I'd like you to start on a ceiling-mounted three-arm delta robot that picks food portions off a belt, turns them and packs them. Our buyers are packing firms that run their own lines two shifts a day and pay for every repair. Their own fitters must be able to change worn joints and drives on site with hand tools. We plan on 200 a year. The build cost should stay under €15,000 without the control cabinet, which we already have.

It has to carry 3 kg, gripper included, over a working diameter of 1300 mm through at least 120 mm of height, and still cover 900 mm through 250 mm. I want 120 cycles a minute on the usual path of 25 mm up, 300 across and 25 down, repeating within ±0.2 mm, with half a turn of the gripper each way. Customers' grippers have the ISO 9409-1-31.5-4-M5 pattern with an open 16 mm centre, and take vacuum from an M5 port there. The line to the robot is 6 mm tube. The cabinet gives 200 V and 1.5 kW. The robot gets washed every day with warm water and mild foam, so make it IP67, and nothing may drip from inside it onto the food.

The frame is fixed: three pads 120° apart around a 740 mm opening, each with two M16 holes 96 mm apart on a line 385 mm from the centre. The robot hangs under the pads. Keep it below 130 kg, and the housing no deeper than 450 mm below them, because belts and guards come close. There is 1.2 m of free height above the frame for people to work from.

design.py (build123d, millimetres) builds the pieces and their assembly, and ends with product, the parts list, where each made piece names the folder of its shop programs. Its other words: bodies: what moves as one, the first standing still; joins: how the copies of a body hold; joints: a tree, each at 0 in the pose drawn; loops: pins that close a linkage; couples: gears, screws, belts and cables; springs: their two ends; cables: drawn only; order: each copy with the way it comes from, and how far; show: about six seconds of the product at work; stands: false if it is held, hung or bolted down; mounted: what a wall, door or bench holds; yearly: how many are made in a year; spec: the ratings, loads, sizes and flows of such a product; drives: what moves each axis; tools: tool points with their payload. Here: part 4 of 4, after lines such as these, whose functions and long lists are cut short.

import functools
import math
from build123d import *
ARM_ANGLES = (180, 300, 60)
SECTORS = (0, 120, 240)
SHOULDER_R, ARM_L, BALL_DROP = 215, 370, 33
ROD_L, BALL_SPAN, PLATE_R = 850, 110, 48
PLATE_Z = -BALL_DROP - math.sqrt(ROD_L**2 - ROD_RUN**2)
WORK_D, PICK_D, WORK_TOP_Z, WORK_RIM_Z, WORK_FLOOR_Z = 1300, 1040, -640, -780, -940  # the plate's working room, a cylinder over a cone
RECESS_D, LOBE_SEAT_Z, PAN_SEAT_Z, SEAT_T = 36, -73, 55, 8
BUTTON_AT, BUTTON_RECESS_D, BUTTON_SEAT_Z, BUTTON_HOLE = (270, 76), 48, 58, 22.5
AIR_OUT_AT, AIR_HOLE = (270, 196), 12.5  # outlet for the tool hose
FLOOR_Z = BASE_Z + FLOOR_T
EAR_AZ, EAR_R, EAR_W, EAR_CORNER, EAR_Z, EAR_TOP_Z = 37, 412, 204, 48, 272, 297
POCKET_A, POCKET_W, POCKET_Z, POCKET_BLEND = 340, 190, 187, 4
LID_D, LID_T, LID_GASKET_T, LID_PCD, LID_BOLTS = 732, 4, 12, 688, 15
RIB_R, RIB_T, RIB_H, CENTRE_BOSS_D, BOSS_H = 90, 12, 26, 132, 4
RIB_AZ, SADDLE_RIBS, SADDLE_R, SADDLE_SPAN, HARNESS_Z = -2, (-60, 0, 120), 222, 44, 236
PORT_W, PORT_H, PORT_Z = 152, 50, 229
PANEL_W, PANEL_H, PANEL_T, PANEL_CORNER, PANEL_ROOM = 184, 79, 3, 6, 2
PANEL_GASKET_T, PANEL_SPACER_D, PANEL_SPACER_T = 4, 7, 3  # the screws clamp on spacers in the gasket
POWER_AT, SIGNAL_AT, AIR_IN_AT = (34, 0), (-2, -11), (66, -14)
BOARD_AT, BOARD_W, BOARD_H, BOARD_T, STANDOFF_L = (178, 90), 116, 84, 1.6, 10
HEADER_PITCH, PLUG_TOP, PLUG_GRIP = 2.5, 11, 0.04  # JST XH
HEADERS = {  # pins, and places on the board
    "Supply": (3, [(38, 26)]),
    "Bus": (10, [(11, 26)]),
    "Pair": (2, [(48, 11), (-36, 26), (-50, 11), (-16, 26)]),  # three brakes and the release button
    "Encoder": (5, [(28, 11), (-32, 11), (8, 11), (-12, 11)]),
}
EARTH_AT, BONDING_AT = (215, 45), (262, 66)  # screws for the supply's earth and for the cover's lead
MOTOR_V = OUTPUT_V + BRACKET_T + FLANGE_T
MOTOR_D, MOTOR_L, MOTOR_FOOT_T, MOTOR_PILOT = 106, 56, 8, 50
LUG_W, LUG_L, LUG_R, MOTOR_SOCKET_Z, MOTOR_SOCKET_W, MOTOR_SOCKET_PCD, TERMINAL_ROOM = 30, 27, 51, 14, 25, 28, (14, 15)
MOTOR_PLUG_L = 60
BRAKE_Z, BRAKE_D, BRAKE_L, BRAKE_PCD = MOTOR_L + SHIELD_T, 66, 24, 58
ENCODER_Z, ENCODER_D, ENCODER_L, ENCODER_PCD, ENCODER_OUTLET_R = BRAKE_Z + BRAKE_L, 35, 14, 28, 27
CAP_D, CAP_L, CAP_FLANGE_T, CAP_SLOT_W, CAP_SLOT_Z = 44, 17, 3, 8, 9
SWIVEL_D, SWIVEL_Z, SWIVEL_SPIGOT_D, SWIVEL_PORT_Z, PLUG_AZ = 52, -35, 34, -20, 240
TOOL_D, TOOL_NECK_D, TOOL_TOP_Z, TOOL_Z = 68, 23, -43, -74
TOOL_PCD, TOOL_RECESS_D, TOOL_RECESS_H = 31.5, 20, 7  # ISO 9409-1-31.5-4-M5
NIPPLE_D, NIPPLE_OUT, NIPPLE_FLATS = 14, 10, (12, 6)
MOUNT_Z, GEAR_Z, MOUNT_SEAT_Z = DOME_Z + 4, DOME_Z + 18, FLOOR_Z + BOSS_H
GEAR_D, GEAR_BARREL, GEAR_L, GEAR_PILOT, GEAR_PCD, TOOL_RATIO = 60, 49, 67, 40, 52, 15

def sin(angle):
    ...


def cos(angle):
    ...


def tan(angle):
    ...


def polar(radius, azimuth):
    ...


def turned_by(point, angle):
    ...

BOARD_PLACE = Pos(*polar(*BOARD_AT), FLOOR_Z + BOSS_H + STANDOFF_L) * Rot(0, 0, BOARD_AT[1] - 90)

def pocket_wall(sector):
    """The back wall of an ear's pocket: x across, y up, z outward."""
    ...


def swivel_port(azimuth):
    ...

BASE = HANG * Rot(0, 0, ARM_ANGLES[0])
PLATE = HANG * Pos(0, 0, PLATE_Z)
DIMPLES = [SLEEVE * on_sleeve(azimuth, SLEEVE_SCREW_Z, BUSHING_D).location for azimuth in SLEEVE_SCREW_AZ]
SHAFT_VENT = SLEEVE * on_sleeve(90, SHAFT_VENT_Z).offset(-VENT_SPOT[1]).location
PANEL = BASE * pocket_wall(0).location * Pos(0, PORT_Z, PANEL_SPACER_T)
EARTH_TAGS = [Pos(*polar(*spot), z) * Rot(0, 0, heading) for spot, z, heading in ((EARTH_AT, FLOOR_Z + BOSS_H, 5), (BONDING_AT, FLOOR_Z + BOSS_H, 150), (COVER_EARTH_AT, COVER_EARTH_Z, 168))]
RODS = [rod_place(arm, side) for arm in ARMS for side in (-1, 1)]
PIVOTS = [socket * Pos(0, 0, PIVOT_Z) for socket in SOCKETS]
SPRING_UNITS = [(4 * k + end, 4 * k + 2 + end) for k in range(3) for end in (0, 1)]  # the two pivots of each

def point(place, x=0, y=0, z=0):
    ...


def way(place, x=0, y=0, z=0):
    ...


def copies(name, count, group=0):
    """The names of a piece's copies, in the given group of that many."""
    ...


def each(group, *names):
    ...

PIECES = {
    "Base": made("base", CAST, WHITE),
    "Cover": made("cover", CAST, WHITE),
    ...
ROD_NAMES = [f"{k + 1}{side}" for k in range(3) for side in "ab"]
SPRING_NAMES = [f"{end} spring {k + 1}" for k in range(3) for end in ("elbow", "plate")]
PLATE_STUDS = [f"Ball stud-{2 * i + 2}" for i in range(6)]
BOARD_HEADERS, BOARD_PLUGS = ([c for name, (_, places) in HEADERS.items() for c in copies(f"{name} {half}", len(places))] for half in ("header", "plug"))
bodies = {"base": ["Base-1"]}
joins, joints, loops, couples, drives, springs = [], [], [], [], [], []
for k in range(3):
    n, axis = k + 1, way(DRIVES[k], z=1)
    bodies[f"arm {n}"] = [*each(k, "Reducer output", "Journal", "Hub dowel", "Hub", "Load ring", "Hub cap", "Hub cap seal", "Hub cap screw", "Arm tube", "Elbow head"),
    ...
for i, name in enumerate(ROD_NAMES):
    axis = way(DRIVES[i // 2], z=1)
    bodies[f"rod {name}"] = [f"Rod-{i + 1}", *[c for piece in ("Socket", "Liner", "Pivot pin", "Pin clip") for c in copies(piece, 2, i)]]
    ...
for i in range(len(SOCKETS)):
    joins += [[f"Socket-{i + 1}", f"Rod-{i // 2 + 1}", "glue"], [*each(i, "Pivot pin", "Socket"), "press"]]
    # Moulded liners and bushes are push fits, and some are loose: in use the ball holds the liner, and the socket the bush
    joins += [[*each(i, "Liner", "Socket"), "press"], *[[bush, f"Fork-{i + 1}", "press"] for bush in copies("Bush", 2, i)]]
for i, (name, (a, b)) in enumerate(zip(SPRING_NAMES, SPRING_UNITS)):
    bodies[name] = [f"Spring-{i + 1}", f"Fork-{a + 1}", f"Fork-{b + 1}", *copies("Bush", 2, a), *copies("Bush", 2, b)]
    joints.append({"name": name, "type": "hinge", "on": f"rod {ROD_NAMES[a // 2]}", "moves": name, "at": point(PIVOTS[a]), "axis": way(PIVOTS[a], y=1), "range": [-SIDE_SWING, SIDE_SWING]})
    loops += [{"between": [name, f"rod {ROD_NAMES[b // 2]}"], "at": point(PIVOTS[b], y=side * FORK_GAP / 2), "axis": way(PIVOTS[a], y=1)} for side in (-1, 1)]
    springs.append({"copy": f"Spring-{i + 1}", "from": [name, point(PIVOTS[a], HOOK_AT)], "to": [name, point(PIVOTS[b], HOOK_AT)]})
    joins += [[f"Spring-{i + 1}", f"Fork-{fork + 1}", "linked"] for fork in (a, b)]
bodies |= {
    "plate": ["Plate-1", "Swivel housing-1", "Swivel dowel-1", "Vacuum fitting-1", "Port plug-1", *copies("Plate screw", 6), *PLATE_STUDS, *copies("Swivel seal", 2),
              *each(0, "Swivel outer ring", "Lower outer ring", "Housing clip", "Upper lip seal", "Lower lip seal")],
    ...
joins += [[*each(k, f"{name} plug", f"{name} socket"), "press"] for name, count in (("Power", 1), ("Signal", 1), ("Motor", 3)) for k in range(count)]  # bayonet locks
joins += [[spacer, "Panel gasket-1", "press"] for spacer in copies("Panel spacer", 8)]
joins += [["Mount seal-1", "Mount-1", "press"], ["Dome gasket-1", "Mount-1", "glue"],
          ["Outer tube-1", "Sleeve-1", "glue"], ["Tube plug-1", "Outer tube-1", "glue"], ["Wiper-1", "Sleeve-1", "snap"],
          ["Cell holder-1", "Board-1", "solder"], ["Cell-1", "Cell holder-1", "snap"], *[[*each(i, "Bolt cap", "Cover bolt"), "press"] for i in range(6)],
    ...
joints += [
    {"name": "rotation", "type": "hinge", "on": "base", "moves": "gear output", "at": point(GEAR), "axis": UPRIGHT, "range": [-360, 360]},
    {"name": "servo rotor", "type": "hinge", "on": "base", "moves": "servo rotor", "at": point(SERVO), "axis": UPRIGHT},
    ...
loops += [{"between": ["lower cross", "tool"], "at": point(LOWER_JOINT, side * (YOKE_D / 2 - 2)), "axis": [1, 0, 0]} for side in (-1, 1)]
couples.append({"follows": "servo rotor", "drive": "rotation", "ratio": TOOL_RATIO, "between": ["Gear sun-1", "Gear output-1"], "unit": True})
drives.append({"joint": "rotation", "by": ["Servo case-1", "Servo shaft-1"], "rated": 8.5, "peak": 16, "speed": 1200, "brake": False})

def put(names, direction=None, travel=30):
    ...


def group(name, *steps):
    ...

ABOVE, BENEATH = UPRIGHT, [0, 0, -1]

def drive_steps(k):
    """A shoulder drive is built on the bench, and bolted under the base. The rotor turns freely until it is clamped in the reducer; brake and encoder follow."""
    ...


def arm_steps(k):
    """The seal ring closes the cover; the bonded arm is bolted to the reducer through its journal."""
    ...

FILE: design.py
def rod_steps(k):
    """A spring's eyes are closed, so its forks are threaded through them before they get their bushes. Both spring units are pinned to the first rod on the bench.
    Each rod is set on its two balls from the side; the free forks are then drawn out to the second rod, and pinned."""
    a, b = 2 * k, 2 * k + 1
    units = [group(SPRING_NAMES[i], put([f"Fork-{j + 1}" for j in SPRING_UNITS[i]]), put(f"Spring-{i + 1}", way(RODS[a], y=1), 25),
                   *[put(f"Bush-{2 * j + n}", way(PIVOTS[j], y=side), 4) for j in SPRING_UNITS[i] for n, side in ((1, 1), (2, -1))]) for i in (a, b)]

    def rod(i):
        return [put(f"Rod-{i + 1}"), put(f"Socket-{2 * i + 1}", way(RODS[i], z=-1)), put(f"Socket-{2 * i + 2}", way(RODS[i], z=1)), put(copies("Liner", 2, i), way(RODS[i], x=1), 15)]

    def pins(i):
        return [step for j in (2 * i, 2 * i + 1) for step in (put(f"Pivot pin-{j + 1}", way(PIVOTS[j], y=1), 35), put(f"Pin clip-{j + 1}", way(PIVOTS[j], x=-1), 10))]

    return [*units,
            group(f"rod {ROD_NAMES[a]}", *rod(a), *[put(f"@{SPRING_NAMES[i]}", way(RODS[a], x=1), 20) for i in (a, b)], *pins(a)), put(f"@rod {ROD_NAMES[a]}", way(RODS[a], x=-1), 9),
            group(f"rod {ROD_NAMES[b]}", *rod(b)), put(f"@rod {ROD_NAMES[b]}", way(RODS[b], x=-1), 9), *pins(b)]


def earth_steps(n):
    return [put(f"Earth {piece}-{n}", ABOVE, 150) for piece in ("tag", "washer", "screw")]


OUTWARD, INWARD = way(PANEL, z=1), way(PANEL, z=-1)
order = [
    put("Base-1"),
    *[step for k in range(3) for step in drive_steps(k)],
    put(copies("Long post", 3) + copies("Short post", 3), BENEATH, 25),
    put(copies("Standoff", 4), ABOVE, 150), group("board", put("Board-1"), put([*BOARD_HEADERS, "Cell holder-1"], ABOVE, 15)),
    put("@board", ABOVE, 130), put(copies("Board screw", 4), ABOVE, 130), put("Cell-1", ABOVE, 130),
    put(copies("Saddle", 3), ABOVE, 90), put(copies("Saddle screw", 6), ABOVE, 100), *earth_steps(1),
    group("panel", put("Panel-1"), put("Power socket-1", OUTWARD), put("Power nut-1", INWARD),  # tightened first, while its spanner has room
          put(["Signal socket-1", "Air union-1"], OUTWARD), put(["Signal nut-1", "Air nut-1"], INWARD), put("Panel gasket-1", INWARD), put(copies("Panel spacer", 8), INWARD, 10)),
    put("@panel", OUTWARD, 100), put(copies("Panel screw", 8), OUTWARD, 85),
    *[put(piece, way(BASE * pocket_wall(1).location, z=1), 80) for piece in ("Vent-1", "Earth washer-4", "Frame earth screw-1")],
    group("spline", put(["Spline shaft-1", "Ball bushing-1"]), put("Bushing key-1", [1, 0, 0], 10), *[put(piece, BENEATH, 20) for piece in each(0, "Buffer", "Guide disc", "Stop stud")]),
    group("shaft", put("Outer tube-1"), put("Tube plug-1", BENEATH), put("Sleeve-1", ABOVE, 70), put("Shaft vent-1", way(SHAFT_VENT, z=1), 10), put("@spline", ABOVE, 500),
          *[put(screw, way(seat, z=1), 10) for screw, seat in zip(copies("Sleeve screw", 2), DIMPLES)], put("Wiper-1", ABOVE, 180), put("Stop pad-1", ABOVE),
          put(["Yoke-1", "Yoke-2", "Cross-1"], ABOVE, 20), put("Yoke pin-2", [0, 1, 0]), put(["Yoke-3", "Yoke-4", "Cross-2"], BENEATH, 20), put("Yoke pin-3", [0, 1, 0])),
    group("rotation drive", put("Mount-1"), put(["Gear case-1", "Gear output-1", "Gear sun-1"], ABOVE, 100), put(copies("Gear screw", 4), BENEATH), put("Mount seal-1", BENEATH, 45),
          put("Dome gasket-1", BENEATH, 40), put(["Servo case-1", "Servo shaft-1"], ABOVE, 35), put(copies("Servo screw", 4), ABOVE, 95),
          put("@shaft", BENEATH, 20), put("Yoke pin-1", [1, 0, 0])),
    group("cover", put("Cover-1"), put(["Release button-1", "Air union-2"], BENEATH, 50), put(["Button nut-1", "Air nut-2"], ABOVE, 100),
          *earth_steps(3), put("Band-1", ABOVE, 30)),
    put("@cover", BENEATH, 280), put(copies("Cover washer", 6), BENEATH, 20), put(copies("Cover bolt", 6), BENEATH), put(copies("Bolt cap", 6), BENEATH),
    *earth_steps(2), put(BOARD_PLUGS, ABOVE, 130),  # the cover's three lines are led up through the floor and connected from above
    put("@rotation drive", ABOVE, 1020), put(copies("Mount bolt", 6), ABOVE, 150),  # with its shaft, it goes in and out under the lid
    group("lid", put("Lid-1"), put(copies("Lid handle", 2), ABOVE, 10), put(copies("Handle screw", 4), BENEATH, 20)),
    put("Lid gasket-1", ABOVE, 20), put("@lid", ABOVE, 20), put(copies("Lid washer", LID_BOLTS), ABOVE, 10), put(copies("Lid bolt", LID_BOLTS), ABOVE),
    *[step for k in range(3) for step in arm_steps(k)],
    group("spindle", put("Spindle-1"), put(["Swivel inner ring-1", "Swivel outer ring-1"], ABOVE), put("Spindle clip-1", ABOVE)),
    group("plate", put("Swivel housing-1"), put("Swivel dowel-1", ABOVE), put("Swivel seal-1", BENEATH, 25), put("Swivel seal-2", ABOVE, 25),
          put("@spindle", ABOVE, 90), put("Housing clip-1", ABOVE), put("Upper lip seal-1", ABOVE),
          put(["Lower inner ring-1", "Lower outer ring-1"], BENEATH, 55), put("Lower lip seal-1", BENEATH, 50), put("Tool key-1", [1, 0, 0], 10),
          put("Tool flange-1", BENEATH, 40), put("Nipple-1", BENEATH, 25), put("Plate-1", ABOVE, 35), put(copies("Plate screw", 6), ABOVE),
          put("Vacuum fitting-1", [1, 0, 0], 10), put("Port plug-1", [*polar(1, PLUG_AZ), 0], 10),
          *[put(stud, way(RODS[i], x=-1), 20) for i, stud in enumerate(PLATE_STUDS)]),
    put("@plate", BENEATH, 20), put("Yoke pin-4", [1, 0, 0], 80),
    *[step for k in range(3) for step in rod_steps(k)],
    put(["Power plug-1", "Signal plug-1"], OUTWARD, 70),
]


def cable(d, finish, *corners):
    """A lead through corners in the base's frame, each rounded to three and a half diameters."""
    corners = [Vector(c) for c in corners]
    ways = [(b - a).normalized() for a, b in zip(corners, corners[1:])]
    stations = [(corners[0], ways[0])]
    for corner, before, after in zip(corners[1:], ways, ways[1:]):
        cut = max(3.5 * d * tan(before.get_angle(after) / 2), 4)
        stations += [(corner - before * cut, before), (corner + after * cut, after)]
    stations.append((corners[-1], ways[-1]))
    return {"d": d, "finish": finish, "through": [["base", point(BASE, *at), way(BASE, *along)] for at, along in stations]}


def at_panel(socket, out, across=0, up=0):
    """A point that lies out from the panel's face, beside the axis of one of its sockets."""
    return (*turned_by((POCKET_A + PANEL_SPACER_T + PANEL_T + out, socket[0] + across), EAR_AZ), PORT_Z + socket[1] + up)


def from_socket(socket, across, up, run):
    return at_panel(socket, -20, across, up), at_panel(socket, -20 - run, across, up)


def from_board(name, i, height):
    x, y, z = (BOARD_PLACE * Pos(*HEADERS[name][1][i], BOARD_T + PLUG_TOP)).position
    return (x, y, z), (x, y, height)


def under_saddle(rib, lane, d, way_round):
    return [(*turned_by((SADDLE_R + lane, side * way_round * 22), RIB_AZ + rib), HARNESS_Z + d / 2 + 0.2) for side in (-1, 1)]


def down_to(k, u, v, z, height):
    """Through the floor's window to a point beside a shoulder's axis."""
    return [(*turned_by((SHOULDER_R + u, MOTOR_V + v), SECTORS[k]), level) for level in (height, z)]


def lanes(k, lane, d):
    return [[], under_saddle(120, lane, d, 1), under_saddle(0, lane, d, -1) + under_saddle(-60, lane, d, -1)][k]


def at_tag(i, out, up=0):
    return tuple((EARTH_TAGS[i] * Pos(16 + out, 0, 2.5 + up)).position)


def service_loop(at, heading, size, top, bottom):
    """Two turns of slack between the floor and the cover, so that the cover can be lowered before its lines are undone."""
    corners = [(0, 0), *[(size, 0), (size, size), (0, size), (0, 0)] * 2]
    return [Vector(*at[:2], top + (bottom - top) * i / 8) + Vector(turned_by(c, heading)) for i, c in enumerate(corners)]


def on_servo(x, z):
    return -x, 0, GEAR_Z + GEAR_L + z


# The controller has a cabinet of its own; its two-channel stop circuit cuts the drivers' torque and the brake line.
#   A driver that is off shorts its motor (dynamic braking), so the plate sinks slowly while the release button is held.
# Motor rail, 200 V from four drivers: 6 A rated and 18 A peak to each shoulder on 4 x 1.5 mm2, 1.6 A and 3 A to the rotation servo on 4 x 0.75 mm2,
#   from the power socket straight to each motor's plug. The rotation driver's limit of 3 A is the axis's peak of 16 N m.
#   The phases switch a bus of 325 V DC, 400 V at most in braking; the socket carries only these twelve and two earths.
# Earth: from one of those poles to a screw of its own in the floor, from the other through a crimped splice to each motor in its lead; a lead from a second screw bonds the cover.
#   Each tag lies on a milled, unpainted boss under a lock washer. The panel is bonded by the socket's earthing nut, the bare lid by its fifteen bolts;
#   a screw under the second ear takes the frame's bonding strap.
# Brake rail, 24 V 1.3 A: the controller's brake output and a steady 24 V, each paired with a 0 V core, run from the signal socket to the board's supply header;
#   the output, or the steady line through the release button, feeds each brake's 0.42 A coil by a lead of its own.
#   The output is a relay contact; when it opens, a 45 V clamp on each coil lets the brake fall in within about 12 ms.
# Encoder rail, 5 V 0.4 A: a step-down module on the board makes it from the steady 24 V, which stays on in a stop.
#   Four serial pairs and a pair for their 0 V reference run from the signal socket to the board's bus header;
#   each encoder gets its pair, the 5 V, and 3.6 V from the board's cell, which keeps its turn count.
# Air, 6 mm tube: inside the housing, from the union in the panel to the one in the cover. The hose from there to the swivel comes with the gripper.
MOTOR_PLUG_END = (0, MOTOR_L + MOTOR_SOCKET_Z, LUG_R + MOTOR_PLUG_L)
cables = [
    cable(21, "#b9b5a0 rubber", at_panel(POWER_AT, 30), at_panel(POWER_AT, 75), at_panel(POWER_AT, 140, 26, 22)),
    cable(9, "#b9b5a0 rubber", at_panel(SIGNAL_AT, 30), at_panel(SIGNAL_AT, 70), at_panel(SIGNAL_AT, 140, 16, 20)),
    cable(7, "orange rubber", at_panel(POWER_AT, -20, -1, -8), *down_to(0, *MOTOR_PLUG_END, PORT_Z - 5)),
    cable(7, "orange rubber", *from_socket(POWER_AT, 8, 4, 50), (*polar(250, 75), 250), (*polar(245, 98), 246), *lanes(1, -11, 7), *down_to(1, *MOTOR_PLUG_END, 250)),
    cable(7, "orange rubber", *from_socket(POWER_AT, -8, 4, 60), *lanes(2, 10, 7), *down_to(2, *MOTOR_PLUG_END, 250)),
    cable(6, "orange rubber", *from_socket(POWER_AT, 0, 9, 40), (*polar(130, 70), 280), (*polar(110, 140), 266), on_servo(95, 40), on_servo(38, 40)),
    cable(3, "green rubber", *from_socket(POWER_AT, -8, -4, 55), (*polar(EARTH_AT[0] + 35, EARTH_AT[1] - 9), FLOOR_Z + BOSS_H + 3), at_tag(0, 0)),
    cable(3, "green rubber", at_tag(1, 0), at_tag(1, 22), *service_loop(at_tag(1, 22), 250, 45, 148, 124), at_tag(2, 25, 36), at_tag(2, 25), at_tag(2, 0)),
    cable(7, "grey rubber", *from_socket(SIGNAL_AT, -3, 0, 80), (*polar(190, 60), 258), *from_board("Bus", 0, 258)[::-1]),
    cable(5, "grey rubber", *from_socket(SIGNAL_AT, 4, 0, 70), (*polar(215, 60), 240), *from_board("Supply", 0, 240)[::-1]),
    cable(4, "black rubber", *from_board("Pair", 3, 230), (*polar(*BUTTON_AT), 230), *service_loop(polar(*BUTTON_AT), 170, 45, 140, 112), (*polar(*BUTTON_AT), BUTTON_SEAT_Z + 34)),
    cable(5, "green rubber", *from_board("Encoder", 3, 284), on_servo(90, 69), on_servo(35, 69)),
    cable(6, "blue rubber", *from_socket(AIR_IN_AT, 0, 0, 30), (*polar(280, 75), 238), (*polar(262, 100), 239), *lanes(1, 11, 6), (*polar(225, 160), 238),
          (*polar(*AIR_OUT_AT), 238), *service_loop(polar(*AIR_OUT_AT), 0, 50, 136, 100), (*polar(*AIR_OUT_AT), PAN_SEAT_Z + 18)),
]
for k, height in enumerate((266, 242, 246)):
    detour = [(*polar(165, 35), height)] if k == 2 else []
    cables += [cable(5, "green rubber", *from_board("Encoder", k, height), *detour, *lanes(k, 3, 5), *down_to(k, 0, ENCODER_Z + CAP_SLOT_Z, ENCODER_OUTLET_R, 262)),
               cable(4, "black rubber", *from_board("Pair", k, height + 7), *[(x - 12, y - 8, z + 7) for x, y, z in detour], *lanes(k, -3, 4), *down_to(k, -20, BRAKE_Z + 12, 26, 242))]


def shoulder_angle(radius, azimuth, z):
    """How far an arm is lowered when the plate stands at a radius, an azimuth from that arm, and a height."""
    along, side = radius * cos(azimuth) + PLATE_R - SHOULDER_R, radius * sin(azimuth)
    crank, reach = math.hypot(ARM_L, BALL_DROP), math.hypot(along, z)
    opening = math.acos((crank**2 + reach**2 + side**2 - ROD_L**2) / (2 * crank * reach))
    return round(math.degrees(math.atan2(-z, along) - opening - math.atan2(BALL_DROP, ARM_L)), 1)


def pose(diameter, azimuth, z, rotation, seconds):
    shoulders = {f"shoulder {k + 1}": shoulder_angle(diameter / 2, azimuth - arm, z) for k, arm in enumerate(ARM_ANGLES)}
    return {"move": shoulders | {"rotation": rotation}, "seconds": seconds}


def pick(diameter, azimuth, over, down, rotation):
    return [pose(diameter, azimuth, z, rotation, seconds) for z, seconds in ((over, 0.8), (down, 0.4), (over, 0.4))]


product = {
    "name": "Four-axis ceiling delta robot, 3 kg",
    "yearly": 200,
    "pieces": PIECES,
    "bodies": bodies,
    "joins": joins,
    "joints": joints,
    "loops": loops,
    "couples": couples,
    "springs": springs,
    "drives": drives,
    "tools": [{"on": "Tool flange-1", "at": point(PLATE, z=TOOL_Z), "payload_kg": 3}],
    "cables": cables,
    "order": order,
    "show": [*pick(PICK_D, 180, WORK_RIM_Z, WORK_FLOOR_Z, 0), pose(0, 0, PLATE_Z, 90, 0.6), *pick(WORK_D, 0, PLATE_Z, WORK_RIM_Z, 180),
             *pick(PICK_D, 270, WORK_TOP_Z, WORK_RIM_Z, -180), pose(0, 0, PLATE_Z, 0, 0.8)],
    "stands": False,
    "mounted": ["Base-1"],
    "spec": {
        "grams": 115000, "volts": 200, "watts": 1500, "ip": 67,
        "mates": [["Tool flange-1", f"PCD {TOOL_PCD}"], ["Nipple-1", "M5"]],
        "loads": [{"on": "Tool flange-1", "newtons": 200, "way": BENEATH, "at": point(PLATE, z=TOOL_Z)}],  # 3 kg at a pick's acceleration
        "flows": [{"of": "air", "bar": 1, "in": point(PLATE * swivel_port(0).location, z=7), "out": point(PLATE, z=TOOL_Z - NIPPLE_OUT + 2), "bore": 2}],
    },
}
